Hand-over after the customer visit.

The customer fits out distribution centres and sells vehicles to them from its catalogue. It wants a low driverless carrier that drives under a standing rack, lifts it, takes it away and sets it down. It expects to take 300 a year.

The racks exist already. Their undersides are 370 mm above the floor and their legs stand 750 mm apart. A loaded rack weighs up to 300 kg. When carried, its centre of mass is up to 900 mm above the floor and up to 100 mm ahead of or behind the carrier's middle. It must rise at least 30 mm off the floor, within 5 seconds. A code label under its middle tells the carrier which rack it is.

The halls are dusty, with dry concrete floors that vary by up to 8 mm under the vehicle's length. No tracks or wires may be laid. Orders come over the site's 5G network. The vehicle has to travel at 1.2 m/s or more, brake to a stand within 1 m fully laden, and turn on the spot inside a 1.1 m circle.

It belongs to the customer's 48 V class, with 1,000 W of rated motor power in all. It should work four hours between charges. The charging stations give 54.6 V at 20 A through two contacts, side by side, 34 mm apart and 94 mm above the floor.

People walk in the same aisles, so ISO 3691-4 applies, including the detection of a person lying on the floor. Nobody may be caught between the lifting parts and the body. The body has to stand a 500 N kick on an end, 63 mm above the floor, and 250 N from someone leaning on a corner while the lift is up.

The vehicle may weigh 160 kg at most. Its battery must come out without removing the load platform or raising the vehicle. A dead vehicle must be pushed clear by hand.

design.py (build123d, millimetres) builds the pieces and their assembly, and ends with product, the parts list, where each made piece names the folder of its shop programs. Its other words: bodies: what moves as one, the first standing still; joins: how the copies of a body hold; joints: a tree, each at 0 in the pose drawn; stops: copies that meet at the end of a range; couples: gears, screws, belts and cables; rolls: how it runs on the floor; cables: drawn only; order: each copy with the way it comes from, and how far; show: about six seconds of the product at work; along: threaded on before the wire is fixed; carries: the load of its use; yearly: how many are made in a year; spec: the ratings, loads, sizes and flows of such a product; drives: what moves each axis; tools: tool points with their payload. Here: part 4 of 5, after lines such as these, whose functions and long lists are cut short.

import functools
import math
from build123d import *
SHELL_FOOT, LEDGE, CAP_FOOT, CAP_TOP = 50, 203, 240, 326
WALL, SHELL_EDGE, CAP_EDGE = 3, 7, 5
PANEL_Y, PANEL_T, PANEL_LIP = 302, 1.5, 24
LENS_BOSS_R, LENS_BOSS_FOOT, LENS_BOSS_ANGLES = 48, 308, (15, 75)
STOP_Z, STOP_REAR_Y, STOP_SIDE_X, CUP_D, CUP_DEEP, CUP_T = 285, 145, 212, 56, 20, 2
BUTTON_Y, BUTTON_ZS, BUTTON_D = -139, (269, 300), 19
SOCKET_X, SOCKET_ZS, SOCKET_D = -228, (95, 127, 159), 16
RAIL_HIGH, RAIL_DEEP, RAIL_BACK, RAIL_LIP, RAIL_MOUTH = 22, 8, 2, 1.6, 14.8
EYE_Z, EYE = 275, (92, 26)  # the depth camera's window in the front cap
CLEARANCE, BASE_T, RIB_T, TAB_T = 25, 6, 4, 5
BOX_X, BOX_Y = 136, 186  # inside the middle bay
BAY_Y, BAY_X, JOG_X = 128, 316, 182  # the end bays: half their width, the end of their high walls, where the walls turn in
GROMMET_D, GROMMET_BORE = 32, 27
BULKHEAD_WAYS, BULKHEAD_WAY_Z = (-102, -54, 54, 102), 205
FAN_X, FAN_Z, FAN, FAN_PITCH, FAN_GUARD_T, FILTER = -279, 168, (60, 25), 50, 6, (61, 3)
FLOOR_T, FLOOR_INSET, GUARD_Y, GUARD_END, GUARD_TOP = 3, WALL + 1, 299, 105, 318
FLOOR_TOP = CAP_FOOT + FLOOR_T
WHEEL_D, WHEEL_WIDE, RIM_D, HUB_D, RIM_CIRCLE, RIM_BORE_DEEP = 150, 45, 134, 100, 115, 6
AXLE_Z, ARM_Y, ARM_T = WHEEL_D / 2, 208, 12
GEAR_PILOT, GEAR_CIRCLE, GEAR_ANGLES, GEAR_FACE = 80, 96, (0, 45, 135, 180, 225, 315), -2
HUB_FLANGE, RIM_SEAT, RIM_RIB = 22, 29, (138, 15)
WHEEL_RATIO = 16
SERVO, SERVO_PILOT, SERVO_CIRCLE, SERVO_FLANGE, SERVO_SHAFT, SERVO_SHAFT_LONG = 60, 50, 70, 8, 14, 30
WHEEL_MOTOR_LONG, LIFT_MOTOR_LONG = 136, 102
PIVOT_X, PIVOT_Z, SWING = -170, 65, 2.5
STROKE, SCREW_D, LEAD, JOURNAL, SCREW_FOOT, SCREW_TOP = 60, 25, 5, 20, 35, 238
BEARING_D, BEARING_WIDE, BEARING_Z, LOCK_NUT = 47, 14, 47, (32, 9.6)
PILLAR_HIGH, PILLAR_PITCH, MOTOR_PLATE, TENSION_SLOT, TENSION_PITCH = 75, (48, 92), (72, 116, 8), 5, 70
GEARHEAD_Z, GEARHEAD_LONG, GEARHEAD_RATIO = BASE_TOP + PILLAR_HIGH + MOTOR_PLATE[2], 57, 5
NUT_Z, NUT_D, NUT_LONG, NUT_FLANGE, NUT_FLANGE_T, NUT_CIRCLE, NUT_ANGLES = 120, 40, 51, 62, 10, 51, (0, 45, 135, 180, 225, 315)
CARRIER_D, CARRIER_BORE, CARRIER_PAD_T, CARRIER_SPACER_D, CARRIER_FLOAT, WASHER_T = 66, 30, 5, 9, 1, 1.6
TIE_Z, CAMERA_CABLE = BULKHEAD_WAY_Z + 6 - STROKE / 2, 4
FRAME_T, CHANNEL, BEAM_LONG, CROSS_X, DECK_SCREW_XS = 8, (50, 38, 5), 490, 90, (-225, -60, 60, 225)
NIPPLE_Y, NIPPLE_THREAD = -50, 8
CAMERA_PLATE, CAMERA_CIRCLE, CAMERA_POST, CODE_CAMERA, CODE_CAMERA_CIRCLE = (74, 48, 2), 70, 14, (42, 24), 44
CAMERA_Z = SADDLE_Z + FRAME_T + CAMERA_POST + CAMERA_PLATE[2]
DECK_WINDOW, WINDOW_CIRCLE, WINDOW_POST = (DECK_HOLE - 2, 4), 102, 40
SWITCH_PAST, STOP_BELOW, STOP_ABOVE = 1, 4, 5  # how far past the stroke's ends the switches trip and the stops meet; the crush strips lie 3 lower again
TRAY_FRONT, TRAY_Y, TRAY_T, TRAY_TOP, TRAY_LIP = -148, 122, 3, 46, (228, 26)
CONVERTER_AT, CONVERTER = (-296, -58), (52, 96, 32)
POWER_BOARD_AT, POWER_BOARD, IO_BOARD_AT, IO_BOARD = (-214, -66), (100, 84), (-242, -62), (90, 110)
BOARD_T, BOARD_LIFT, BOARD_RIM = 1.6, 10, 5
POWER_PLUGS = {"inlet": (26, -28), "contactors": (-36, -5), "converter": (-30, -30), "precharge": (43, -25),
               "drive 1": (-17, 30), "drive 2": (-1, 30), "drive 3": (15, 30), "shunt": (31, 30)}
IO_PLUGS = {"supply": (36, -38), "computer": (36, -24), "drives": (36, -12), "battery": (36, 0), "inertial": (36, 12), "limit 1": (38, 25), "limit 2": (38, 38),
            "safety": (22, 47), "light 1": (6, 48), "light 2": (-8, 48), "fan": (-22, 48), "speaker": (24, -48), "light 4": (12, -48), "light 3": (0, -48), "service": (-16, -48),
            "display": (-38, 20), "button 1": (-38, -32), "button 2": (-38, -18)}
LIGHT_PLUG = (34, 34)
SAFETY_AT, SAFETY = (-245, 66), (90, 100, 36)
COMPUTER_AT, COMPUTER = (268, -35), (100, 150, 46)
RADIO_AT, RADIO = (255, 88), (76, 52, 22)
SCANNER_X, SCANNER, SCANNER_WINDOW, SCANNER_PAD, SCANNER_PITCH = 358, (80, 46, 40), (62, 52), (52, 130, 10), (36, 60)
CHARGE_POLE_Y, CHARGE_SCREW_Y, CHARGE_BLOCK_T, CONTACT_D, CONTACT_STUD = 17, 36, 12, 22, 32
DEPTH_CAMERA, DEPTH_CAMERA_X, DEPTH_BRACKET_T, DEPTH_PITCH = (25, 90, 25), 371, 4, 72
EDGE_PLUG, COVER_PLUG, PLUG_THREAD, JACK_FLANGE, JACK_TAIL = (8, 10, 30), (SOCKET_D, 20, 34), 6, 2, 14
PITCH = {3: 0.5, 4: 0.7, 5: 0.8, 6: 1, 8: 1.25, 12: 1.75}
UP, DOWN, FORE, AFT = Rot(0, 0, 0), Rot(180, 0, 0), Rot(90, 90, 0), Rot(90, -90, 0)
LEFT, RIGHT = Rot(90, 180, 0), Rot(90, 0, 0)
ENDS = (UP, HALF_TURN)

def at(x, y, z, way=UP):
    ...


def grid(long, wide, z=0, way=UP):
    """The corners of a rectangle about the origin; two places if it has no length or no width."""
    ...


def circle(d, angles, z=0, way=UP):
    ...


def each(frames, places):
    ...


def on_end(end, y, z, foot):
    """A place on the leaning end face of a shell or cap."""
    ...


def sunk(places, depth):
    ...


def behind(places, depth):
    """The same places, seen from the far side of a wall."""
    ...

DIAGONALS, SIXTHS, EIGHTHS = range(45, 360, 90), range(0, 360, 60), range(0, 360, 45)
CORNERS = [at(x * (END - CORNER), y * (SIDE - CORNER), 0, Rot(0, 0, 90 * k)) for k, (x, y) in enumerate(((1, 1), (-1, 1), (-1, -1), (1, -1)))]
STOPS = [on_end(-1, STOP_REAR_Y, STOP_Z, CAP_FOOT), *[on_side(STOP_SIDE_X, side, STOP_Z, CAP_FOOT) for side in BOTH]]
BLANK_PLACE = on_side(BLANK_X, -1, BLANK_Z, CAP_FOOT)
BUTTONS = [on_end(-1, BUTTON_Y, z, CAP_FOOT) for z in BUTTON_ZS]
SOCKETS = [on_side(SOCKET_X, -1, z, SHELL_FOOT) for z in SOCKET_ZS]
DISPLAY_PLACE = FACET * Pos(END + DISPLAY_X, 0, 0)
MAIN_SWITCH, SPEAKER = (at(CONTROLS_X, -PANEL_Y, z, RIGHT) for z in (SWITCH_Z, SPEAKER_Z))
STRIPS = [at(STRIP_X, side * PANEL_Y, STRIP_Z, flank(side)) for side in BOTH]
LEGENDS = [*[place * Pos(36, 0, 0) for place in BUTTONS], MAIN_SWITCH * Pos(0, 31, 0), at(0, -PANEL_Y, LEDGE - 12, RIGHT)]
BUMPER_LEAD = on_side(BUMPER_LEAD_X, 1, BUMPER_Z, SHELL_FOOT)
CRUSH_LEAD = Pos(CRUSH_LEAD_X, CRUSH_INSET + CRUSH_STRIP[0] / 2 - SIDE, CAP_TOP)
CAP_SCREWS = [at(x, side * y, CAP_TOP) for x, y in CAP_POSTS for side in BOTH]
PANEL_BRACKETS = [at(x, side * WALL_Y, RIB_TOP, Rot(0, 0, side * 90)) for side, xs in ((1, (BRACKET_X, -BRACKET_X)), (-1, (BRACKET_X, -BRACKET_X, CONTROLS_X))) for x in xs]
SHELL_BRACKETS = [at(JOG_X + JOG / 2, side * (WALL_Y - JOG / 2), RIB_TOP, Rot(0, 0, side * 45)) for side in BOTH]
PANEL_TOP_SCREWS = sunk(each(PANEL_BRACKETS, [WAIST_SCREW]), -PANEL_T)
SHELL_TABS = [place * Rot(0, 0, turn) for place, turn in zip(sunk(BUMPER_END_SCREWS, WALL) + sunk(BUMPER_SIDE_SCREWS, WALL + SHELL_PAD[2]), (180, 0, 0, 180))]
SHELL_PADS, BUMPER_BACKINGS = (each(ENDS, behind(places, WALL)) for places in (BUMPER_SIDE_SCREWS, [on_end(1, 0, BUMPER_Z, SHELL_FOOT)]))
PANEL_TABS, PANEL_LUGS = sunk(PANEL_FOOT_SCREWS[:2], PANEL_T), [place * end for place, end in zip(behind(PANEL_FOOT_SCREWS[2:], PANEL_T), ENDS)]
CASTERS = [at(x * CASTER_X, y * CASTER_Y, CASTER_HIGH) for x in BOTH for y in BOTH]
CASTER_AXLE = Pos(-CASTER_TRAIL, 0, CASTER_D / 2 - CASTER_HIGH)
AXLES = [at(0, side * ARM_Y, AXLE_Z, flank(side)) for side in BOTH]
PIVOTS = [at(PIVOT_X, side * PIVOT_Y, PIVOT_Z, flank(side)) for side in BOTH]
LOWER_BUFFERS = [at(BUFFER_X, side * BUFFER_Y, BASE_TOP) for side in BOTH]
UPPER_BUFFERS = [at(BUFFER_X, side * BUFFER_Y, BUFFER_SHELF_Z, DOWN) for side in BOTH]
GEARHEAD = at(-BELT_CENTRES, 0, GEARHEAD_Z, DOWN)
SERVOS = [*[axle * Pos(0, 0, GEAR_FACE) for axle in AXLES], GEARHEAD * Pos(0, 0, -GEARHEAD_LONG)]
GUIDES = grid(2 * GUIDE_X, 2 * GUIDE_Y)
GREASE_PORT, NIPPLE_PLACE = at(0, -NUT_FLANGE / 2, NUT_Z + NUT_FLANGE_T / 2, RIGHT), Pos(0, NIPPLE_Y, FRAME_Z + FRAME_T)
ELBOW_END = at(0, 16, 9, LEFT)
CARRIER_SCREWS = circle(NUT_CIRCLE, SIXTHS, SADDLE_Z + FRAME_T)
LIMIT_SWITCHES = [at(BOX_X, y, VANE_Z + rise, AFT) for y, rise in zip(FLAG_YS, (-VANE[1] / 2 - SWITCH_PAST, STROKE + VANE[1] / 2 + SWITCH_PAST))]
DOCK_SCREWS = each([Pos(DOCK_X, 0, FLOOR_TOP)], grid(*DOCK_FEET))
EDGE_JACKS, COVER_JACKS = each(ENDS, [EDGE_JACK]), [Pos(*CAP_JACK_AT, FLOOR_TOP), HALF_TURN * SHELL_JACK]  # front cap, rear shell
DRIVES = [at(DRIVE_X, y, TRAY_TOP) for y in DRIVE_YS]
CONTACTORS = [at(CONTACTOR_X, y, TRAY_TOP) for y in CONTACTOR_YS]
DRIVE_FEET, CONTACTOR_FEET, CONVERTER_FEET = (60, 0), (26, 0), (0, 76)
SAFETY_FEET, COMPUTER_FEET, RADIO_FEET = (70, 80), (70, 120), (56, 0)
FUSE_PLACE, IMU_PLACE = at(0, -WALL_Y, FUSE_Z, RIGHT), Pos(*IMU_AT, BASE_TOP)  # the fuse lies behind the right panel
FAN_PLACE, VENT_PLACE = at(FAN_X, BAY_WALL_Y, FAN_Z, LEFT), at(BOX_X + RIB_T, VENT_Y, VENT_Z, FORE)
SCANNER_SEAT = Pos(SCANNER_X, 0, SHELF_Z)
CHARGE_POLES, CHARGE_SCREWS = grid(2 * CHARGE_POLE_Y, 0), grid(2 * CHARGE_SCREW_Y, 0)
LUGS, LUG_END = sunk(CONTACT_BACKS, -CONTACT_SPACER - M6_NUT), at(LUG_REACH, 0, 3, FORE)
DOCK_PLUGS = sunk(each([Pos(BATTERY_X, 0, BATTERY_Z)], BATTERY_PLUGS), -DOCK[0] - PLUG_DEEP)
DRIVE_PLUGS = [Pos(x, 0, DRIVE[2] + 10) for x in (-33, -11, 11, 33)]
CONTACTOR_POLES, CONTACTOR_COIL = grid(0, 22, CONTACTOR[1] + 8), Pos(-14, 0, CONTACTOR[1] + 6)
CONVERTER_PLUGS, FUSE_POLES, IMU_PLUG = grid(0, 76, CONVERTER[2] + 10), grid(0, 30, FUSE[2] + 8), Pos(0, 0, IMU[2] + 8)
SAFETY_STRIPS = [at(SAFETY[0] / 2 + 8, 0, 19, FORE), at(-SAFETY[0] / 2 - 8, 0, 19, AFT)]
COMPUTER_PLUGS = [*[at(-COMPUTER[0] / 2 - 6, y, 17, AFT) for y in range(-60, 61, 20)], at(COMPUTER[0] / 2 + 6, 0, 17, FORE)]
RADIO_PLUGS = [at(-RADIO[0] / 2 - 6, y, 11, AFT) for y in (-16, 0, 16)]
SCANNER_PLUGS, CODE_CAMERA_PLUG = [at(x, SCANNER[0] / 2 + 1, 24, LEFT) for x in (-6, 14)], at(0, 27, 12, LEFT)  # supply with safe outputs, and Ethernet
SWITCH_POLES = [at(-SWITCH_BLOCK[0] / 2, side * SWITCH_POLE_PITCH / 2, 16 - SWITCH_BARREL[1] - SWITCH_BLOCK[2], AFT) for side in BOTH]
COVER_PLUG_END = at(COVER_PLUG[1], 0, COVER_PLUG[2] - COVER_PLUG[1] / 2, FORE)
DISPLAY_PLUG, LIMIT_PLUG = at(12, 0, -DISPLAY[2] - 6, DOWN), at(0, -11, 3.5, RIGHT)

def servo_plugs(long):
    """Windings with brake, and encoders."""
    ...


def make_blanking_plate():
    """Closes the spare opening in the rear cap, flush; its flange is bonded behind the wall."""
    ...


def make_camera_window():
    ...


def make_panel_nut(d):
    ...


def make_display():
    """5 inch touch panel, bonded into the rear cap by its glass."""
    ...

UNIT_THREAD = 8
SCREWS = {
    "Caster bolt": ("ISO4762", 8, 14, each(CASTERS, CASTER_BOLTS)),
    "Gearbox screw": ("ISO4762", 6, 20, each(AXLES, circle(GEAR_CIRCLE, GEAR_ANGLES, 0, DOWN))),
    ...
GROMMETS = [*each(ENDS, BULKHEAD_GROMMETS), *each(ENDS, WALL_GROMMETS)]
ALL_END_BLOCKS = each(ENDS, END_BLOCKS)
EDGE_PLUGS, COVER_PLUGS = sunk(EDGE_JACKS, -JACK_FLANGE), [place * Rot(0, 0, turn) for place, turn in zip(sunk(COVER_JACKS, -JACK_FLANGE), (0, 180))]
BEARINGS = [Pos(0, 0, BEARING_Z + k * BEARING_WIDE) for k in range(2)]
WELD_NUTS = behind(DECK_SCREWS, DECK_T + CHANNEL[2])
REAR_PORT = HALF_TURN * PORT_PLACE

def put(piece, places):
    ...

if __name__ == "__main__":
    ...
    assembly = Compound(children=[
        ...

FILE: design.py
        *put(make_panel_nut(BUTTON_D), behind(BUTTONS, WALL)),  # Button nut
        BLANK_PLACE * make_blanking_plate(),  # Blanking plate-1
        DISPLAY_PLACE * make_display(),  # Display-1
        *put(make_camera_window(), behind([on_end(1, 0, EYE_Z, CAP_FOOT)], WALL)),  # Camera window
    ])


# The product

BLUE, DARK_BLUE, BLACK, RED, ZINC = "#2186d0 paint", "#14508f plastic", "#16171a paint", "#b3202a plastic", "zinc steel"
STEEL, SHEET, ALUMINIUM, AL_SHEET = "mild steel S235", "steel DC01", "aluminium 6061-T6", "aluminium 5052-H32"
SIDES = {"left": 1, "right": 2}
CASTER_NAMES = ("front left", "front right", "rear left", "rear right")
X, Y, Z = [1, 0, 0], [0, 1, 0], [0, 0, 1]


def point(place):
    return [round(v, 3) for v in place.position]


def way(place, sign=1):
    return [round(sign * v, 5) for v in place.z_axis.direction]


def copies(name, numbers=None):
    return [f"{name}-{n}" for n in numbers or range(1, len(SCREWS[name][3]) + 1)]


def share(k, count):
    """The numbers of the k-th set of so many copies."""
    return range((k - 1) * count + 1, k * count + 1)


def made(name, material, finish):
    return {name: {"folder": name.lower().replace(" ", "_"), "material": material, "finish": finish}}


def bought(name, what, grams, finish, material="steel", threads=()):
    return {name: {"bought": what, "grams": grams, "finish": finish, "material": material, **({"threads": list(threads)} if threads else {})}}


def thread(places, d, long, pitch=None, male=False):
    return [{"male": male, "d": d, "pitch": pitch or PITCH[d], "from": point(place), "to": point(place * Pos(0, 0, -long))} for place in places]


def feet(pitch):
    return thread(grid(*pitch, 0, DOWN), 4, UNIT_THREAD)


def step(names, source=Z, travel=320):
    return {"put": [names] if isinstance(names, str) else list(names), "from": list(source), "travel": travel}


def fit(name, places, numbers=None, travel=30, sign=1):
    """Steps that bring copies in along their own axes."""
    ways = {}
    for n in numbers or range(1, len(places) + 1):
        ways.setdefault(tuple(way(places[n - 1], sign)), []).append(f"{name}-{n}")
    return [step(names, source, travel) for source, names in ways.items()]


def drive_in(name, numbers=None):
    return fit(name, SCREWS[name][3], numbers, SCREWS[name][2] + 8)


def group(name, first, *steps):
    return {"group": name, "steps": [{"put": [first] if isinstance(first, str) else first}, *steps]}


def opposite(source):
    return [-v for v in source]


BELOW = opposite(Z)
WHEEL_MOTOR = "servo motor 48 V 400 W 1.27 Nm 3000 rpm, 60 mm frame, with 24 V brake, encoder and a second, safety-rated encoder"
LIFT_MOTOR = "servo motor 48 V 200 W 0.64 Nm 3000 rpm, 60 mm frame, with 24 V brake, absolute encoder and a second, safety-rated encoder"
HUB_GEARBOX, LIFT_GEARBOX = "planetary hub gearbox 16:1 with output bearings and lip seal", "planetary gearbox 5:1, 60 mm frame"
BALL_SCREW, BEARING = "ball screw 25 x 5 with flanged nut and wipers, end machined", "sealed angular contact ball bearing 7204 B-2RS for pairing, 20 x 47 x 14, greased for life"
CASTER, ISOLATOR = "twin-wheel swivel castor 75 mm, polyurethane, 200 kg", "rotary operator 22 mm with detent, for a battery isolator"

PIECES = {}
for piece in (
    *[made(name, STEEL, BLUE) for name in ("Base plate", "Side wall", "Bulkhead", "End wall", "End block", "Outrigger", "Wing rib", "Panel lug", "Caster plate", "Cover tab", "Waist bracket", "Tie bar", "Buffer shelf", "Seam strap")],
    *[made(name, STEEL, BLACK) for name in ("Frame plate", "Saddle", "Long beam", "Cross beam", "Arm", "Rocker plate", "Pivot boss")],
    *[made(name, "steel C45", ZINC) for name in ("Bearing housing", "Bearing cap")],
    made("Rim", "steel C45", "blackened steel"), made("Guide post", "hardened shaft steel", "steel"),
    *[made(name, SHEET, ZINC) for name in ("Flag", "Battery pan", "Battery strap", "Belt guard")],
    *[made(name, SHEET, BLUE) for name in ("Left panel", "Right panel", "Control panel", "Slot guard", "Port cover", "Waist filler")],
    *[made(name, SHEET, BLACK) for name in ("Skirt", "Camera plate")],
    *[made(name, "ABS", BLUE) for name in ("Front shell", "Rear shell", "Front cap", "Rear cap", "Blanking plate")],
    *[made(name, "ABS", "black plastic") for name in ("Dark strip", "Legend plate", "Shell pad", "Bumper backing")],
    *[made(name, AL_SHEET, "aluminium") for name in ("Tray", "Front floor", "Rear floor")],
    *[made(name, ALUMINIUM, "aluminium") for name in ("Pivot block", "Nut carrier")],
    *[made(name, ALUMINIUM, BLACK) for name in ("Deck", "Scanner pad")],
    *[made(name, "rubber NBR", "#2b2b2d rubber") for name in ("Deck facing", "Battery mat", "Carrier pad")],
    *[made(name, "FR4", "green plastic") for name in ("Power board", "IO board", "Light board")],
    made("Motor plate", STEEL, ZINC), made("Depth bracket", STEEL, ZINC), made("Guide sleeve", "structural steel S355", BLUE), made("Pivot pin", "alloy steel 42CrMo4", "blackened steel"),
    made("Tread", "TPU", RED), made("Light lens", "PC", "#f4f4f6 plastic"), made("Button cup", "ABS", DARK_BLUE), *[made(name, "acrylic", "clear") for name in ("Camera window", "Deck window")],
    made("Bumper rail", "aluminium 6063-T6", BLACK), made("Charge block", "acetal (POM)", "black plastic"), made("Charge contact", "copper", "silver"),
    bought("Wheel motor", WHEEL_MOTOR, 1450, BLACK, "aluminium"), bought("Wheel rotor", WHEEL_MOTOR, 450, "steel"),
    bought("Lift motor", LIFT_MOTOR, 1100, BLACK, "aluminium"), bought("Lift rotor", LIFT_MOTOR, 300, "steel"),
    bought("Hub gearbox", HUB_GEARBOX, 1700, "blackened steel", threads=thread(circle(GEAR_CIRCLE, GEAR_ANGLES, ARM_T, DOWN), 6, 9) + thread(circle(SERVO_CIRCLE, DIAGONALS, GEAR_FACE, DOWN), 5, 11)),
    bought("Wheel hub", HUB_GEARBOX, 1500, "blackened steel", threads=thread(circle(RIM_CIRCLE, EIGHTHS, RIM_SEAT), 5, RIM_SEAT - HUB_FLANGE)),
    bought("Wheel sun shaft", HUB_GEARBOX, 110, "steel"),
    bought("Gearhead", LIFT_GEARBOX, 700, "aluminium", threads=thread(circle(SERVO_CIRCLE, DIAGONALS) + circle(SERVO_CIRCLE, DIAGONALS, -GEARHEAD_LONG, DOWN), 5, 11)),
    bought("Gearhead shaft", LIFT_GEARBOX, 130, "steel", threads=thread([Pos(0, 0, SERVO_SHAFT_LONG)], 5, 12)), bought("Lift sun shaft", LIFT_GEARBOX, 90, "steel"),
    bought("Ball screw", BALL_SCREW, 800, "steel", threads=thread([Pos(0, 0, BEARING_Z + 1)], JOURNAL, BEARING_Z + 1 - SCREW_FOOT, 1, True)),
    bought("Ball nut", BALL_SCREW, 400, "steel", threads=thread([GREASE_PORT], 6, 8)),
    bought("Grease elbow", "high-pressure push-in elbow M6 x 1 for 4 mm grease tube", 9, ZINC, threads=thread([UP], 6, 5.5, male=True)),
    bought("Grease nipple", "bulkhead grease nipple DIN 71412 A, M8, with tail for 4 mm grease tube", 9, ZINC, threads=thread([UP], NIPPLE_THREAD, FRAME_T, male=True)),
    bought("Inner ring", BEARING, 45, "steel"), bought("Outer ring", BEARING, 65, "steel"),
    bought("Lock nut", "prevailing-torque slotted shaft nut GUK M20 x 1, nylon ring", 30, "steel", threads=thread([DOWN], JOURNAL, LOCK_NUT[1], 1)),
    bought("Screw pulley", "timing pulley HTD 50-5M, 21 between flanges, bore 20 with keyway", 300, "aluminium", "aluminium"),
    bought("Motor pulley", "timing pulley HTD 20-5M, 21 between flanges, bore 14 with keyway", 36, "aluminium", "aluminium"),
    bought("Belt", "toothed belt HTD 375-5M-9", 13, "black rubber", "rubber"), bought("Pulley washer", "shaft end washer 5.5 x 20 x 2", 5, ZINC),
    bought("Motor key", "parallel key DIN 6885 A 5 x 5 x 18", 3, "steel"), bought("Gearhead key", "parallel key DIN 6885 A 5 x 5 x 16", 3, "steel"),
    bought("Screw key", "parallel key DIN 6885 A 6 x 6 x 20", 5, "steel"),
    bought("Guide bush", "flanged plain bush 30 x 34 x 26, PTFE-lined steel", 45, "bronze"), bought("Stop ring", "polyurethane buffer ring 29 x 40 x 8, 90 Shore A", 5, "black rubber", "rubber"),
    bought("Stop washer", "shaft end washer 9 x 40 x 4", 37, ZINC), bought("Carrier spacer", "steel spacer 6.4 x 9 x 13", 3, ZINC), bought("Carrier washer", "large washer ISO 7093 M6, 6.4 x 18 x 1.6", 3, ZINC),
    bought("Caster flange", CASTER, 520, ZINC), bought("Caster fork", CASTER, 480, ZINC), bought("Caster wheel", CASTER, 250, "#8f1f28 plastic", "polyurethane"),
    bought("Pivot bush", "flanged plain bush 20 x 23 x 16.5, PTFE-lined bronze", 15, "bronze", "bronze"), bought("Circlip", "retaining ring DIN 471 20 x 1.2", 2, "blackened steel", "spring steel"),
    bought("Buffer", "rubber buffer 20 x 15 with stud M6 x 6", 12, "black rubber", "rubber", thread([UP], 6, BASE_T, male=True)),
    bought("Weld nut", "hexagon weld nut DIN 929 M8", 5, BLACK, threads=thread([Pos(0, 0, 6.5)], 8, 7.4)), bought("Cable tie", "cable tie 4.8 x 300", 2, "black plastic", "PA6"),
    *[bought(name, f"slit rubber grommet, hole {GROMMET_D}, bore {GROMMET_BORE}, wall {wall}", 3, "black rubber", "rubber") for name, wall in (("Grommet", RIB_T), ("Floor grommet", FLOOR_T))],
    bought("Pillar", "hexagon standoff M6 x 75, male-female, stud 6", 85, ZINC, threads=thread([UP], 6, BASE_T, male=True) + thread([Pos(0, 0, PILLAR_HIGH)], 6, 14)),
    bought("Cap post", "hexagon standoff M5 x 80, female-female", 50, ZINC, threads=thread([DOWN, Pos(0, 0, CAP_TOP - WALL - FLOOR_TOP)], 5, 14)),
    *[bought(name, f"hexagon standoff M4 x {long}, male-female", grams, "blackened steel", threads=thread([UP], 4, 6, male=True) + thread([Pos(0, 0, long)], 4, min(long - 2, 14)))
      for name, long, grams in (("Camera post", CAMERA_POST, 4), ("Window post", WINDOW_POST, 12))],
    bought("Battery", "LiFePO4 battery pack 48 V 30 Ah with management board, protection, thermistor and two switched, fused charge inputs", 14000, "#30343a paint"),
    bought("Battery dock", "floating blind-mate battery connector 60 V 60 A with charge and CAN contacts and guide pins", 350, "black plastic", "plastic", thread(sunk(DOCK_SCREWS, FLOOR_T), 4, UNIT_THREAD)),
    bought("Shunt regulator", "braking shunt regulator 56 V with 2R7 resistor, 1100 W peak, 50 W mean", 280, "aluminium", "aluminium"),
    bought("Main fuse", "fuse holder with 58 V 40 A bolt-down fuse", 70, "black plastic", "plastic"),
    bought("Main switch", ISOLATOR, 110, "chrome", threads=thread([UP], 22, 12, 1, True)), bought("Switch handle", ISOLATOR, 40, "chrome"),
    bought("Switch block", "battery isolator switch block 60 V DC 63 A, load-break, 64 x 50 x 54, shrouded terminals to 16 mm2, for a 22 mm operator", 200, "black plastic", "plastic"),
    bought("Contactor", "DC contactor 60 V 100 A, coil 24 V 2 W, with mirror contact", 200, "black plastic", "plastic", feet(CONTACTOR_FEET)),
    bought("Servo drive", "servo drive 48 V 18 A (63 A peak), CANopen, safe torque off, brake output and release input", 400, "#c3261f paint", "aluminium", feet(DRIVE_FEET)),
    bought("Converter", "DC-DC converter 48 V to 24 V 200 W", 320, "aluminium", "aluminium", feet(CONVERTER_FEET)),
    bought("Safety controller", "two-channel safety controller, PL d, with safe speed and direction monitor for three encoders, separate safe outputs and pluggable terminals, 24 V 5 W", 300, "yellow plastic", "plastic", feet(SAFETY_FEET)),
    bought("Computer", "fanless navigation computer 24 V 25 W", 900, "#3b3e44 paint", "aluminium", feet(COMPUTER_FEET)),
    bought("Radio", "5G module in its shield case, USB, 5 V 5 W", 120, "aluminium", "aluminium", feet(RADIO_FEET)),
    bought("Antenna", "self-adhesive 5G antenna with snap-on coaxial socket", 15, "black plastic", "plastic"),
    bought("Inertial unit", "inertial measurement unit, CAN, 24 V 1 W", 60, "orange paint", "aluminium"),
    bought("Scanner", "safety laser scanner IEC 61496 type 3, PL d, 80 x 80 x 86, 3 m protective field, with switched fields and Ethernet, 24 V 4 W", 600, "#101012 plastic", "plastic", feet(SCANNER_PITCH)),
    bought("Depth camera", "stereo depth camera, USB, 5 V 3 W", 75, "aluminium", "aluminium", thread(grid(45, 0, 0, DOWN), 3, 5)),
    bought("Code camera", "code-reading camera, 90 degree lens, with polarised ring light, USB, 5 V 2 W", 90, "black plastic", "aluminium", thread(circle(CODE_CAMERA_CIRCLE, DIAGONALS, 0, DOWN), 3, 6)),
    bought("Limit switch", "slotted optical sensor 24 V, 5 mm slot", 4, "black plastic", "plastic"),
    bought("Fan", "fan 60 x 25, 24 V 2 W", 60, "black plastic", "plastic"), bought("Speaker", "loudspeaker 56 mm, 8 ohm 3 W", 60, "black plastic", "plastic"),
    bought("Fan guard", "filter guard for 60 mm fan", 10, "black plastic", "plastic"), bought("Filter mat", "open-cell filter mat 45 ppi, 61 x 3", 1, "black rubber", "foam"),
    bought("Display", "touch display 5 inch, CAN, 24 V 3 W, self-adhesive bezel", 160, "#9aa0a8 plastic", "glass"),
    bought("Stop button", "emergency stop button 22 mm, head 30, two break contacts", 35, "#e3304a plastic", "plastic", thread([UP], 22, 16, 1, True)),
    bought("Push button", "metal push button 19 mm, 24 V", 22, "chrome", threads=thread([UP], BUTTON_D, 18, 1, True)),
    bought("Service socket", "M16 panel socket with cap", 15, "black plastic", "plastic", thread([UP], SOCKET_D, 12, 1, True)),
    bought("Charge socket", "M16 single-pole panel socket 60 V 30 A with cap", 20, "black plastic", "plastic", thread([UP], SOCKET_D, 12, 1, True)),
    *[bought(name, f"M{d} keyed panel socket, {poles} poles", grams, "chrome", "brass", thread([UP], d, JACK_TAIL, 1, True) + thread([Pos(0, 0, JACK_FLANGE + PLUG_THREAD)], d, PLUG_THREAD, 1, True))
      for name, d, poles, grams in (("Bumper socket", EDGE_PLUG[0], 4, 7), ("Cover socket", SOCKET_D, 19, 20))],
    bought("Bumper plug", "M8 keyed plug with screw ring, 4 poles", 8, "black plastic", "plastic", thread([DOWN], EDGE_PLUG[0], PLUG_THREAD + 1, 1)),
    bought("Cover plug", "M16 keyed angled plug with screw ring, 19 poles, shielded", 35, "black plastic", "plastic", thread([DOWN], SOCKET_D, PLUG_THREAD + 1, 1)),
    *[bought(name, f"panel nut M{d} x 1", grams, ZINC, threads=thread([DOWN], d, 4, 1))
      for name, d, grams in (("Socket nut", SOCKET_D, 5), ("Bumper socket nut", EDGE_PLUG[0], 2), ("Button nut", BUTTON_D, 5), ("Switch nut", 22, 5))],
    bought("Port magnet", "ferrite pot magnet 13 x 11.5 with M3 bush, 10 N", 5, ZINC, threads=thread([DOWN], 3, 6)),
    bought("Contact spacer", "nylon spacer 6.4 x 15 x 6", 1, "white plastic", "PA6"), bought("Ring lug", "crimp ring lug M6, 4 mm2", 3, "silver", "copper"),
    bought("Sensing edge", "safety edge 26 mm, EPDM, with sensing strip, 8k2 end resistor and flying lead", 230, "#1d1d20 rubber", "rubber EPDM"),
    *[bought(name, f"self-adhesive pressure-sensitive safety strip 14 x 3, {long} long, with 8k2 end resistor, 25 N", grams, "#1d1d20 rubber", "rubber EPDM")
      for name, long, grams in (("Crush strip", 1120, 56), ("Rear crush strip", 1270, 64))],
    {name: {"bought": what} for name, what in (("Housing dowel", "ISO2338 8x16"), ("Pad dowel", "ISO2338 4x8"), ("Wall dowel", "ISO2338 6x12"), ("Block dowel", "ISO2338 6x14"), ("Pillar washer", "ISO7089 M6"), ("Contact nut", "ISO4032 M6"),
                                               ("Tray nut", "CLINCH M5"), ("Speaker nut", "ISO4032 M3"), ("Speaker stud", "STUD M3x10"), ("Board standoff", f"STANDOFF M3x{BOARD_LIFT}"))},
    {name: {"bought": f"{standard} {'M' * (standard != 'TAPPING')}{d}x{long}"} for name, (standard, d, long, _) in SCREWS.items()},
):
    PIECES.update(piece)
PIECES["Charge contact"]["threads"] = thread([Pos(0, 0, -8)], 6, CONTACT_STUD - 8, male=True)

BODIES = {
    "chassis": ["Base plate-1"],
    "deck": ["Deck-1", "Deck facing-1", "Skirt-1", "Skirt-2", "Camera plate-1", "Code camera-1", "Deck window-1", "Frame plate-1", "Saddle-1", "Long beam-1", "Long beam-2", "Cross beam-1", "Cross beam-2", "Flag-1", "Flag-2",
             "Nut carrier-1", "Carrier pad-1", "Ball nut-1", "Grease elbow-1", "Grease nipple-1", "Cable tie-1", *copies("Weld nut", share(1, 8)), *copies("Stop ring", share(1, 8)),
             *[copy for name in ("Guide post", "Stop washer", "Camera post", "Window post") for copy in copies(name, share(1, 4))], *copies("Carrier spacer", share(1, 6)), *copies("Carrier washer", share(1, 6)),
             *[copy for name in ("Deck", "Skirt", "Camera plate", "Code camera", "Window", "Flag", "Carrier", "Post", "Stop", "Nut") for copy in copies(name + " screw")]],
    "screw": ["Ball screw-1", "Inner ring-1", "Inner ring-2", "Lock nut-1", "Screw key-1", "Screw pulley-1"],
    "gearhead shaft": ["Gearhead shaft-1", "Gearhead key-1", "Motor pulley-1", "Pulley washer-1", "Pulley screw-1"],
    "lift rotor": ["Lift rotor-1", "Motor key-3", "Lift sun shaft-1"],
    "main switch": ["Switch handle-1"],
}


def hinge(name, on, place, axis, **more):
    return {"name": name, "type": "hinge", "on": on, "moves": name, "at": point(place), "axis": axis, **more}

JOINTS = [
    {"name": "lift", "type": "slide", "on": "chassis", "moves": "deck", "at": [0, 0, NUT_Z], "axis": Z, "range": [-STOP_BELOW, STROKE + STOP_ABOVE]},
    hinge("screw", "chassis", BEARINGS[1], Z), hinge("gearhead shaft", "chassis", GEARHEAD, Z), hinge("lift rotor", "chassis", SERVOS[2], Z),
    hinge("main switch", "chassis", MAIN_SWITCH, Y, range=[0, 90], holds_by=["Switch handle-1", "Main switch-1"]),
]
COUPLES = [
    {"follows": "screw", "drive": "lift", "ratio": -360 / LEAD, "between": ["Ball screw-1", "Ball nut-1"], "unit": True},
    *[{"follows": "gearhead shaft", "drive": "screw", "between": ["Motor pulley-1", "Screw pulley-1"], "belt": belt} for belt in ("Belt-1", "Belt-2")],
    {"follows": "lift rotor", "drive": "gearhead shaft", "ratio": GEARHEAD_RATIO, "between": ["Lift sun shaft-1", "Gearhead shaft-1"], "unit": True},
]
# The lift's motor gives 0.64 Nm x 12.5 on a 5 mm lead, 8 kN; its drive limits this to 4 kN in steady work.
# It works from 0 to 60; the end switches and then the rubber stops lie beyond.
# The deck closes to 10 mm above the caps. A crush strip on each cap runs under all of its rim, round the display's notch too, and the skirts close the sides between them. Under the skirts' feet the slot guards shut the scanner slot.
# A trip stops the deck within 1 mm; the lift then has torque only for raising it, while the wheels have none.
# To sling the empty vehicle, long M8 eye bolts take the place of the four outer deck screws.
DRIVES_LIST = [{"joint": "lift", "by": ["Lift motor-1", "Lift rotor-1"], "rated": 4000, "peak": 8000, "speed": 20, "brake": True}]
STOPS_LIST = [{"joint": "lift", "at": -STOP_BELOW, "between": ["Stop ring-1", "Guide bush-1"]}, {"joint": "lift", "at": STROKE + STOP_ABOVE, "between": ["Stop ring-2", "Guide bush-2"]}]
WHEELS = []
for side, n in SIDES.items():
    arm, wheel, rotor = (f"{side} {name}" for name in ("arm", "wheel", "rotor"))
    BODIES[arm] = [f"Arm-{n}", f"Pivot boss-{n}", f"Rocker plate-{n}", f"Hub gearbox-{n}", f"Wheel motor-{n}", f"Caster flange-{n + 2}", *copies("Caster bolt", share(n + 2, 4)),
                   *copies("Pivot bush", share(n, 2)), *copies("Gearbox screw", share(n, 6)), *copies("Motor screw", share(n, 4))]
    BODIES[wheel] = [f"Wheel hub-{n}", f"Rim-{n}", f"Tread-{n}", *copies("Rim screw", share(n, 8))]
    BODIES[rotor] = [f"Wheel rotor-{n}", f"Motor key-{n}", f"Wheel sun shaft-{n}"]
    JOINTS += [hinge(arm, "chassis", PIVOTS[n - 1], Y, range=[-SWING, SWING]), hinge(wheel, arm, AXLES[n - 1] * Pos(0, 0, RIM_SEAT + WHEEL_WIDE / 2), Y), hinge(rotor, arm, SERVOS[n - 1], Y)]
    COUPLES.append({"follows": rotor, "drive": wheel, "ratio": WHEEL_RATIO, "between": [f"Wheel sun shaft-{n}", f"Wheel hub-{n}"], "unit": True})
    DRIVES_LIST.append({"joint": wheel, "by": [f"Wheel motor-{n}", f"Wheel rotor-{n}"], "rated": 18, "peak": 56, "speed": 1120, "brake": True})
    STOPS_LIST += [{"joint": arm, "at": SWING, "between": [f"Arm-{n}", f"Buffer-{n}"]}, {"joint": arm, "at": -SWING, "between": [f"Arm-{n}", f"Buffer-{n + 2}"]}]
    WHEELS.append([wheel, f"Tread-{n}"])
for n, (name, place, carrier) in enumerate(zip(CASTER_NAMES, CASTERS, ("chassis", "chassis", "left arm", "right arm")), 1):
    swivel, wheel = f"{name} swivel", f"{name} caster"
    BODIES[swivel], BODIES[wheel] = [f"Caster fork-{n}"], copies("Caster wheel", share(n, 2))
    JOINTS += [hinge(swivel, carrier, place * Pos(0, 0, -15), Z), hinge(wheel, swivel, place * CASTER_AXLE, Y)]
    WHEELS.append([wheel, *BODIES[wheel]])


def joined(kind, *pairs):
    return [[first, second, kind] for first, second in pairs]


def wall_of(place):
    return f"Side wall-{1 + (place.position.Y < 0)}"


def corner_of(place):
    """Outriggers are numbered like the casters."""
    return 1 + 2 * (place.position.X < 0) + (place.position.Y < 0)


def end_of(place, front, rear):
    return front if place.position.X > 0 else rear


ALL_TABS, ALL_BRACKETS = each(ENDS, SHELL_TABS) + PANEL_TABS, each(ENDS, SHELL_BRACKETS) + PANEL_BRACKETS
GROMMET_HOSTS = [f"{name}-{n}" for name in ("Bulkhead", "Side wall") for n in (1, 2) for _ in range(4)]
JOINS = [
    # MIG fillet welds; the weld nuts are projection-welded
    *joined("weld", *[(f"{name}-{n}", "Base plate-1") for name in ("Side wall", "Bulkhead", "Wing rib") for n in (1, 2)],
            *[(f"Bulkhead-{n}", f"Side wall-{m}") for n in (1, 2) for m in (1, 2)], *[(f"End block-{n}", wall_of(place)) for n, place in enumerate(ALL_END_BLOCKS, 1)],
            *[pair for n, place in enumerate(CASTERS, 1) for pair in ((f"Outrigger-{n}", "Base plate-1"), (f"Outrigger-{n}", wall_of(place)))],
            *[(f"Guide sleeve-{n}", host) for n, place in enumerate(GUIDES, 1) for host in (wall_of(place), end_of(place, "Bulkhead-1", "Bulkhead-2"))],
            *[(f"Cover tab-{n}", wall_of(place) if abs(place.position.X) > BAY_X else f"Outrigger-{corner_of(place)}") for n, place in enumerate(ALL_TABS, 1)],
            *[(f"Waist bracket-{n}", wall_of(place)) for n, place in enumerate(ALL_BRACKETS, 1)],
            *[(f"{name}-{n}", f"Side wall-{n}") for name in ("Buffer shelf", "Wing rib", "Caster plate") for n in (1, 2)], *[(f"Caster plate-{n}", f"Outrigger-{n}") for n in (1, 2)],
            *[(f"Tie bar-{n}", f"Bulkhead-{m}") for n in (1, 2) for m in (1, 2)], *[(f"{name}-{n}", f"Arm-{n}") for name in ("Pivot boss", "Rocker plate") for n in (1, 2)], ("Seam strap-1", "Control panel-1"), ("Slot guard-1", "Left panel-1"), ("Slot guard-2", "Right panel-1"),
            *[(f"Weld nut-{n}", f"Long beam-{1 + (place.position.Y > 0)}") for n, place in enumerate(WELD_NUTS, 1)],
            *[(f"{name}-{n}", "Frame plate-1") for name in ("Long beam", "Cross beam") for n in (1, 2)], ("Saddle-1", "Frame plate-1"), *[(f"Panel lug-{n}", f"Wing rib-{n}") for n in (1, 2)],
            *[(f"Cross beam-{n}", f"Long beam-{m}") for n in (1, 2) for m in (1, 2)]),
    *joined("press", *[(f"Pivot bush-{n}", f"Pivot boss-{(n + 1) // 2}") for n in share(1, 4)],
            *[(f"Housing dowel-{n}", "Base plate-1") for n in (1, 2)], *[(f"Pad dowel-{n}", f"End wall-{(n + 1) // 2}") for n in share(1, 4)],
            *[pair for n in share(1, 8) for pair in ((f"Guide bush-{n}", f"Guide sleeve-{(n + 1) // 2}"), (f"Stop ring-{n}", f"Guide post-{(n + 1) // 2}"))],
            *[pair for n in share(1, 4) for pair in ((f"Block dowel-{n}", "Base plate-1"), (f"Wall dowel-{n}", f"End block-{n}"))],
            *[(f"Inner ring-{n}", "Ball screw-1") for n in (1, 2)], *[(f"Speaker stud-{n}", "Control panel-1") for n in share(1, 4)],
            *[(f"Tray nut-{n}", "Tray-1") for n in (1, 2)], *[(f"Board standoff-{n}", "Tray-1" if n <= 4 else "Rear floor-1") for n in share(1, 8)]),
    *joined("snap", *[(f"Grommet-{n}", host) for n, host in enumerate(GROMMET_HOSTS, 1)], *[(f"Floor grommet-{n}", "Front floor-1" if n <= 3 else "Rear floor-1") for n in share(1, 6)],
            *[(f"Circlip-{n}", f"Pivot pin-{(n + 1) // 2}") for n in share(1, 4)],
            *[(f"Sensing edge-{n}", f"Bumper rail-{n}") for n in (1, 2)], ("Switch block-1", "Main switch-1")),
    *joined("glue", ("Deck facing-1", "Deck-1"), ("Battery mat-1", "Battery pan-1"), ("Display-1", "Rear cap-1"), ("Blanking plate-1", "Rear cap-1"), ("Camera window-1", "Front cap-1"), ("Dark strip-1", "Left panel-1"), ("Dark strip-2", "Right panel-1"),
            *[(f"Antenna-{n}", f"Dark strip-{n}") for n in (1, 2)], *[(f"Button cup-{n}", end_of(place, "Front cap-1", "Rear cap-1")) for n, place in enumerate(STOPS, 1)],
            *[(f"Legend plate-{n}", f"{host}-1") for n, host in enumerate(("Rear cap", "Rear cap", "Control panel", "Right panel"), 1)],
            ("Crush strip-1", "Front cap-1"), ("Rear crush strip-1", "Rear cap-1"),
            *[(f"{name}-{n}", end_of(place, "Front shell-1", "Rear shell-1")) for name, places in (("Shell pad", SHELL_PADS), ("Bumper backing", BUMPER_BACKINGS)) for n, place in enumerate(places, 1)]),
    *joined("tie", ("Cable tie-1", "Nut carrier-1")),
    *joined("overmould", ("Tread-1", "Rim-1"), ("Tread-2", "Rim-2")),
    *joined("magnet", ("Port cover-1", "Port magnet-1"), ("Port cover-1", "Port magnet-2")),
]


def motor_steps(case, rotor, k):
    return group(f"motor {k}", [case, rotor], step(f"Motor key-{k}", way(SERVOS[k - 1] * FORE), 15))


def caster_steps(n):
    return [step([f"Caster flange-{n}", f"Caster fork-{n}", *copies("Caster wheel", share(n, 2))], BELOW, 110), *drive_in("Caster bolt", share(n, 4))]


def drive_module_steps(side, n):
    out = way(AXLES[n - 1])
    inward, bushes, rings = opposite(out), copies("Pivot bush", share(n, 2)), copies("Circlip", share(n, 2))
    return [
        motor_steps(f"Wheel motor-{n}", f"Wheel rotor-{n}", n),
        group(f"{side} wheel", f"Rim-{n}", {"put": [f"Tread-{n}"], "in_place": "poured"}),
        group(f"{side} drive", f"Arm-{n}", step(f"Pivot boss-{n}", out, 40), step(f"Rocker plate-{n}", BELOW, 20), step(bushes[0], out, 20), step(bushes[1], inward, 20),
              step([f"Hub gearbox-{n}", f"Wheel hub-{n}", f"Wheel sun shaft-{n}"], out, 40), *drive_in("Gearbox screw", share(n, 6)),
              step(f"@motor {n}", inward, 50), *drive_in("Motor screw", share(n, 4)), step(f"@{side} wheel", out, 60), *drive_in("Rim screw", share(n, 8)),
              step(f"Pivot block-{n}", BELOW, 70), step(f"Pivot pin-{n}", out, 80), step(rings[0], out, 10), step(rings[1], inward, 10),
              *caster_steps(n + 2)),
        step(f"@{side} drive", out, 260), step(copies("Block dowel", share(n, 2)), Z, 20), *drive_in("Block screw", share(n, 4)),
    ]


def guide_steps(n):
    """What goes on at the foot is brought down the middle of the bay; the stop screw is driven through the base."""
    (upper, lower), spot = share(n, 2), GUIDES[n - 1].position
    from_below = lambda name, drop: {"put": [name], "path": [[0, 0, -drop], [-0.4 * spot.X, -0.2 * spot.Y, 0], [0, 0, 260]]}
    return [step(f"Guide bush-{upper}", Z, 30), from_below(f"Guide bush-{lower}", 30), step(f"Guide post-{n}", Z, 240), step(f"Stop ring-{upper}", Z, 15),
            from_below(f"Stop ring-{lower}", 10), from_below(f"Stop washer-{n}", 2), *drive_in("Stop screw", [n])]


def end_wall_steps(n, out, *more):
    return [
        group(f"scanner {n}", f"Scanner pad-{n}", step(f"Scanner-{n}", Z, 20), *drive_in("Scanner screw", share(n, 4))),
        group(f"end wall {n}", f"End wall-{n}", *more,
              step(copies("Pad dowel", share(n, 2)), Z, 20), step(f"@scanner {n}", Z, 120), step(f"Waist filler-{n}", Z, 120), *drive_in("Pad screw", share(n, 2))),
        step(f"@end wall {n}", out, 120), *drive_in("End wall screw", share(n, 4)),
    ]


def panel_part_steps(name, places, n, nut, k):
    return [*fit(name, places, [n], 60), step(f"{nut}-{k}", way(places[n - 1], -1), 50)]


def cap_steps(name, lights, strip, stops, *more):
    steps, inside = [], []
    for n in lights:
        steps.append(group(f"light {n}", f"Light lens-{n}", step(f"Light board-{n}", BELOW, 20), *drive_in("Light board screw", share(n, 2))))
        inside += [step(f"@light {n}", way(CORNERS[n - 1] * Rot(0, 0, 45) * FORE), 70), *drive_in("Lens screw", share(n, 2))]
    for n in stops:
        inside += [*fit("Button cup", STOPS, [n]), *panel_part_steps("Stop button", STOPS, n, "Switch nut", n)]
    return [*steps, group(name, f"{name.capitalize()}-1", *inside, *more, step(strip, Z, 10)), step(f"@{name}", Z, 120)]


ORDER = [
    {"put": ["Base plate-1"]}, step(["Side wall-1", "Side wall-2"]), step(["Bulkhead-1", "Bulkhead-2"]), step(copies("Guide sleeve", share(1, 4))),
    step(copies("Outrigger", share(1, 4))), step(["Wing rib-1", "Wing rib-2"]), step(["Panel lug-1", "Panel lug-2"]), step(["Caster plate-1", "Caster plate-2"]), step(copies("Cover tab", share(1, len(ALL_TABS)))),
    step(copies("End block", share(1, 4))), step(copies("Waist bracket", share(1, len(ALL_BRACKETS))), Z, 50), step(["Tie bar-1", "Tie bar-2"], Z, 60), *fit("Buffer shelf", AXLES),
    *fit("Wall dowel", ALL_END_BLOCKS), *fit("Grommet", GROMMETS, travel=15), *fit("Buffer", LOWER_BUFFERS + UPPER_BUFFERS, travel=20), *caster_steps(1), *caster_steps(2),
    *fit("Bumper socket", EDGE_JACKS), *fit("Bumper socket nut", EDGE_JACKS, travel=15, sign=-1), *fit("Cover socket", COVER_JACKS, [2]), step("Socket nut-7", Y, 15),
    step("Main fuse-1", opposite(Y), 120), *drive_in("Fuse screw"), step("Inertial unit-1"), *drive_in("Inertial screw"),
    *fit("Limit switch", LIMIT_SWITCHES), *drive_in("Limit screw"), *[s for n in share(1, 4) for s in guide_steps(n)],
    {"put": ["Shunt regulator-1"], "path": [[0, 0, 20], [0, 60, 0], [0, 0, 260]]}, *drive_in("Shunt screw"),
    step("Fan-1", Y, 160), step("Filter mat-1", Y, 160), step("Fan guard-1", Y, 160), *drive_in("Fan screw"),
    *[s for side, n in SIDES.items() for s in drive_module_steps(side, n)],
    group("screw support", "Bearing housing-1", step(["Outer ring-1", "Inner ring-1"], Z, 40), step(["Outer ring-2", "Inner ring-2"], Z, 40), step("Bearing cap-1", Z, 20), *drive_in("Bearing cap screw")),
    group("screw unit", ["Ball screw-1", "Ball nut-1"], step("Nut carrier-1", Z, 120), *drive_in("Nut screw"), step("Screw key-1", X, 15), step("Screw pulley-1", BELOW, 80),
          step("@screw support", BELOW, 60), step("Lock nut-1", BELOW, 25)),
    step(["Housing dowel-1", "Housing dowel-2"], Z, 20), step("@screw unit"), *drive_in("Housing screw"), step(copies("Pillar", share(1, 4)), Z, 30),
    motor_steps("Lift motor-1", "Lift rotor-1", 3),
    group("lift drive", ["Gearhead-1", "Gearhead shaft-1", "Lift sun shaft-1"], step("Motor plate-1", BELOW, 45), *drive_in("Gearhead screw"), step("Gearhead key-1", way(GEARHEAD * FORE), 15),
          step("Motor pulley-1", BELOW, 30), step("Pulley washer-1", BELOW, 10), *drive_in("Pulley screw"), step("@motor 3", Z, 50), *drive_in("Motor screw", share(3, 4))),
    # The endless belts are dropped over the nut carrier and slipped onto the small pulley while the motor plate is slid in
    step("@lift drive"), *[{"put": [belt], "in_place": "wound"} for belt in ("Belt-2", "Belt-1")], *drive_in("Tension screw"), step(copies("Pillar washer", share(1, 4)), Z, 20), *drive_in("Pillar screw"),
    step("Belt guard-1"), *drive_in("Belt guard screw"), step("Grease elbow-1", opposite(Y), 15), {"put": ["Cable tie-1"], "in_place": "tied"},
    step("Battery strap-1", Z, 60),
    group("depth camera", "Depth bracket-1", step("Depth camera-1", X, 20), *drive_in("Depth camera screw")),
    group("front floor", "Front floor-1", step(copies("Floor grommet", share(1, 3)), Z, 15), step("Battery dock-1", BELOW, 20), *drive_in("Dock screw"), *panel_part_steps("Cover socket", COVER_JACKS, 1, "Socket nut", 6),
          step(["Computer-1", "Radio-1", *copies("Cap post", share(1, len(CAP_SCREWS)))], Z, 20), step("@depth camera", Z, 20),
          *drive_in("Front unit screw"), *drive_in("Post foot screw", share(1, len(CAP_SCREWS)))),
    group("rear floor", "Rear floor-1", step(copies("Board standoff", share(2, 4)), BELOW, 15), step(copies("Floor grommet", share(2, 3)), Z, 15),
          step(["IO board-1", "Safety controller-1", *copies("Cap post", share(2, len(CAP_SCREWS)))], Z, 20), *drive_in("Board screw", share(2, 4)), *drive_in("Rear unit screw"),
          *drive_in("Post foot screw", share(2, len(CAP_SCREWS)))),
    step("@front floor", Z, 100), step("@rear floor", Z, 100), *drive_in("Floor screw"),
    # The battery slides in from the front under the floor, and comes out the same way once the front shell and the end wall are off.
    group("battery", "Battery pan-1", step("Battery mat-1", Z, 40), step("Battery-1", Z, 40)), step("@battery", X, 280), *drive_in("Pan screw"), *drive_in("Strap screw"),
    # So does the tray at the rear, with its drives, contactors, converter and power board; their plugs are on top, and are reached through the open end.
    group("tray", "Tray-1", step(copies("Board standoff", share(1, 4)), BELOW, 15), step(["Tray nut-1", "Tray nut-2"], X, 10),
          step(["Power board-1", "Converter-1", "Contactor-1", "Contactor-2", *copies("Servo drive", share(1, 3))], Z, 30), *drive_in("Board screw", share(1, 4)), *drive_in("Tray unit screw")),
    step("@tray", opposite(X), 280),
    group("charge block", "Charge block-1", step(["Charge contact-1", "Charge contact-2"], X, 40), step(["Contact spacer-1", "Contact spacer-2"], opposite(X), 30),
          step(["Contact nut-1", "Contact nut-2"], opposite(X), 30)),
    *end_wall_steps(1, X, step("@charge block", X, 50), *drive_in("Charge block screw"), step(["Ring lug-1", "Ring lug-2"], opposite(X), 80), step(["Contact nut-3", "Contact nut-4"], opposite(X), 80)),
    *end_wall_steps(2, opposite(X), *drive_in("Magnet stud"), step(["Port magnet-1", "Port magnet-2"], opposite(X), 20),
                    step(["Charge socket-1", "Charge socket-2"], opposite(X), 30), step(["Socket nut-4", "Socket nut-5"], X, 80)),
    *drive_in("Tray screw"),
    *[group(f"beam {n}", f"Long beam-{n}", step(copies("Weld nut", share(3 - n, 4)), BELOW, 45)) for n in (1, 2)],
    group("lift frame", "Frame plate-1", step("@beam 1", Z, 20), step("@beam 2", Z, 20), step(["Cross beam-1", "Cross beam-2"], Z, 50), step("Saddle-1", BELOW, 20),
          step(["Flag-1", "Flag-2"], X, 60), *drive_in("Flag screw"), step("Grease nipple-1", Z, 25)),
    step("Carrier pad-1", Z, 20), step("@lift frame", Z, 200), *fit("Post screw", GUIDES, travel=70),
    step(copies("Carrier spacer", share(1, 6)), Z, 130),
    *[{"put": [f"Carrier washer-{n}"], "path": [[0, 0, 12], [-0.4 * place.position.X, -0.4 * place.position.Y, 0], [0, 0, 110]]} for n, place in enumerate(CARRIER_SCREWS, 1)],
    *fit("Carrier screw", CARRIER_SCREWS, travel=140), step(copies("Camera post", share(1, 4)), Z, 120),
    # With the deck run down and then up, each flag is set so that its switch trips just past the stroke's end.
    # The code camera's lead is plugged in from above; the deck carries no lead.
    group("code camera", "Camera plate-1", step("Code camera-1", Z, 20), *drive_in("Code camera screw")), step("@code camera", Z, 110), *drive_in("Camera plate screw"),
    step(copies("Window post", share(1, 4)), Z, 20),
    # The caps are wired on the bench, and plugged in through their top openings: the front one by its one plug, the rear one at the IO board and the safety controller.
    *cap_steps("front cap", (1, 4), "Crush strip-1", (2, 3), step("Camera window-1", opposite(X), 20)), {"put": ["Cover plug-1"], "path": [[0, 0, 8], [0, 15, 0], [0, 0, 100]]},
    *cap_steps("rear cap", (2, 3), "Rear crush strip-1", (1,), *[s for n in (1, 2) for s in panel_part_steps("Push button", BUTTONS, n, "Button nut", n)], *fit("Legend plate", LEGENDS, (1, 2)),
               step("Blanking plate-1", way(BLANK_PLACE, -1), 20), step("Display-1", way(DISPLAY_PLACE), 40)),
    *drive_in("Cap screw"),
    group("deck", "Deck-1", step("Deck facing-1", Z, 20), step(["Skirt-1", "Skirt-2"], BELOW, 20), *drive_in("Skirt screw")),
    step("@deck", Z, 120), *drive_in("Deck screw"), step("Deck window-1", Z, 30), *drive_in("Window screw"),
    # Shells and panels go on last. The plugs of the sensing edges and the rear shell lie behind the side panels; with these undone and its edge unclipped, a shell comes off on six screws.
    group("front shell", "Front shell-1", *fit("Shell pad", SHELL_PADS, (1, 2)), *fit("Bumper backing", BUMPER_BACKINGS, [1])),
    group("rear shell", "Rear shell-1", *fit("Shell pad", SHELL_PADS, (3, 4)), *fit("Bumper backing", BUMPER_BACKINGS, [2]),
          *[s for n in (1, 2, 3) for s in panel_part_steps("Service socket", SOCKETS, n, "Socket nut", n)]),
    step("@front shell", X, 230), step("@rear shell", opposite(X), 230), *drive_in("Shell screw"), step("Port cover-1", opposite(X), 20),
    step("Bumper rail-1", X, 200), step("Bumper rail-2", opposite(X), 200), *drive_in("Bumper end screw"), *drive_in("Bumper side screw"),
    step("Sensing edge-1", X, 200), step("Sensing edge-2", opposite(X), 200), *fit("Bumper plug", EDGE_PLUGS, travel=60), *fit("Cover plug", COVER_PLUGS, [2]),
    group("left panel", "Left panel-1", step("Slot guard-1", Z, 60), step("Dark strip-1", Y, 20), step("Antenna-1", opposite(Y), 20)), step("@left panel", Y, 100),
    group("control panel", "Control panel-1", step("Seam strap-1", Y, 30), step(copies("Speaker stud", share(1, 4)), opposite(Y), 15), step("Speaker-1", Y, 20), step(copies("Speaker nut", share(1, 4)), Y, 15),
          step(["Main switch-1", "Switch handle-1"], opposite(Y), 60), step("Switch nut-4", Y, 50), step("Switch block-1", Y, 50), step("Legend plate-3", opposite(Y), 20)),
    group("right panel", "Right panel-1", step("Slot guard-2", Z, 60), step(["Dark strip-2", "Legend plate-4"], opposite(Y), 20), step("Antenna-2", Y, 20)),
    step("@control panel", opposite(Y), 100), step("@right panel", opposite(Y), 100), *fit("Panel top screw", PANEL_TOP_SCREWS, travel=50), *drive_in("Panel foot screw"),
]

# Cables
# They are tied to the tie bars, the tray and the cap floors every 100 mm; only the tie that moves is drawn

BEND = 10  # the radius of a bend in diameters, where there is room; the tightest have over 3


def pin(place, u=0, v=0):
    return place * Pos(u, v, 0)


def laid(d, start, end, out, *way, body="chassis"):
    """Points along a run: so far out of its plug, round the corners of its way, and (the last number) so far into the other plug."""
    corners = [start.position, (start * Pos(0, 0, out)).position, *map(Vector, way[:-1]), (end * Pos(0, 0, way[-1])).position, end.position]
    legs = [b - a for a, b in zip(corners, corners[1:])]
    ways = [leg.normalized() for leg in legs]
    halves = [0, *[math.radians(a.get_angle(b)) / 2 for a, b in zip(ways, ways[1:])], 0]
    points = [(corners[0], ways[0])]
    for k in (k for k, half in enumerate(halves) if half > 0.002):
        r = min(BEND * d, *[(legs[j].length - 1) / (math.tan(halves[j]) + math.tan(halves[j + 1])) for j in (k - 1, k)])
        before, after, reach = ways[k - 1], ways[k], r * math.tan(halves[k])
        middle = (corners[k] + (after - before).normalized() * r * (1 / math.cos(halves[k]) - 1), (before + after).normalized())
        points += [(corners[k] - before * reach, before), *[middle] * (halves[k] > 0.3), (corners[k] + after * reach, after)]
    return [[body, [round(v, 2) for v in spot], [round(v, 4) for v in heading]] for spot, heading in [*points, (corners[-1], ways[-1])]]


def cable(d, colour, *run, then=()):
    """After the run, a cable may hang free to a link that moves."""
    return {"d": d, "finish": f"{colour} rubber", "through": [*laid(d, *run), *then]}


def into(body, plug):
    return [[body, point(plug), way(plug, -1)]]


PACK_PLUS, PACK_MINUS, PACK_CHARGE, PACK_DATA = DOCK_PLUGS
POWER = {name: Pos(*POWER_BOARD_AT, TRAY_TOP - TRAY_T + BOARD_LIFT + BOARD_T) * Pos(*plug) for name, plug in POWER_PLUGS.items()}
IO = {name: Pos(*IO_BOARD_AT, CAP_FOOT + BOARD_LIFT + BOARD_T) * Pos(*plug) for name, plug in IO_PLUGS.items()}
LOGIC, BUS, ENCODER, WINDINGS = (each(DRIVES, [plug]) for plug in DRIVE_PLUGS)  # right wheel, lift, left wheel
POLES, COILS = each(CONTACTORS, CONTACTOR_POLES), each(CONTACTORS, [CONTACTOR_COIL])
FUSE_ENDS, CONVERTER_ENDS = each([FUSE_PLACE], FUSE_POLES), each([Pos(*CONVERTER_AT, TRAY_TOP)], CONVERTER_PLUGS)
SAFE_INNER, SAFE_OUTER = each([Pos(*SAFETY_AT, FLOOR_TOP)], SAFETY_STRIPS)
PORTS, RADIO_PORTS = each([Pos(*COMPUTER_AT, FLOOR_TOP)], COMPUTER_PLUGS), each([Pos(*RADIO_AT, FLOOR_TOP)], RADIO_PLUGS)
LEFT_MOTOR, RIGHT_MOTOR, LIFT_PLUGS = (each([servo], servo_plugs(long)) for servo, long in zip(SERVOS, (WHEEL_MOTOR_LONG, WHEEL_MOTOR_LONG, LIFT_MOTOR_LONG)))
RIGHT_WAY, RIGHT_INNER_WAY, LEFT_INNER_WAY, LEFT_WAY = (at(-BOX_X, y, BULKHEAD_WAY_Z, AFT) for y in BULKHEAD_WAYS)
ENCODER_PINS = 5.5  # two leads leave a motor's encoder plug, so far to each side
ISOLATOR_ENDS, SPEAKER_END = each([MAIN_SWITCH], SWITCH_POLES), behind([SPEAKER], PANEL_T + 20)[0]
STOP_ENDS, BUTTON_ENDS, SERVICE_ENDS = behind(STOPS, CUP_DEEP + 30), behind(BUTTONS, 30), behind(SOCKETS, 18)
CONTACT_ENDS, CHARGE_ENDS = each(LUGS, [LUG_END]), behind(each([REAR_PORT], CHARGE_POLES), 18)
FRONT_SCANNER, REAR_SCANNER = (each([end * SCANNER_SEAT * Pos(0, 0, SCANNER_PAD[2])], SCANNER_PLUGS) for end in ENDS)
CRUSH_ENDS, EDGE_ENDS = behind(each(ENDS, [CRUSH_LEAD]), 0), behind(each(ENDS, [BUMPER_LEAD]), -RAIL_DEEP)
EDGE_LEADS, EDGE_TAILS = sunk(EDGE_PLUGS, -EDGE_PLUG[2]), behind(EDGE_JACKS, JACK_TAIL)
(CAP_LEADS, SHELL_LEADS), (CAP_TAIL, SHELL_TAIL) = each(COVER_PLUGS, [COVER_PLUG_END]), behind(COVER_JACKS, JACK_TAIL)
ANTENNA_ENDS, LIMIT_ENDS = behind(each(STRIPS, [Pos(0, 35, 0)]), 5), each(LIMIT_SWITCHES, [LIMIT_PLUG])
LIGHT_ENDS = each(CORNERS, [at(*LIGHT_PLUG, LENS_BOSS_FOOT + 3, Rot(0, 0, 45) * AFT) * Pos(0, 0, 6)])
FAN_END, DEPTH_END = FAN_PLACE * at(-FAN[0] / 2, 0, FAN[1] / 2, AFT), at(DEPTH_CAMERA_X + DEPTH_CAMERA[0] / 2, -DEPTH_CAMERA[1] / 2, EYE_Z, RIGHT)
# The code camera's cable is tied to the nut carrier half a stroke below its grommet, so that its loop only rolls over.
CAMERA_WAY, CAMERA_TIE = at(BOX_X, BULKHEAD_WAYS[2], BULKHEAD_WAY_Z + 6, FORE), Pos(0, (CARRIER_D + CAMERA_CABLE) / 2 + 0.2, TIE_Z - 2)
CAMERA_RUN = laid(CAMERA_CABLE, CAMERA_TIE, Pos(0, 0, CAMERA_Z) * CODE_CAMERA_PLUG, 22, (0, 54, 222), 27, body="deck")
GREASE_TUBE = laid(4, GREASE_PORT * ELBOW_END, behind([NIPPLE_PLACE], FRAME_T + 8)[0], 20, 80, body="deck")
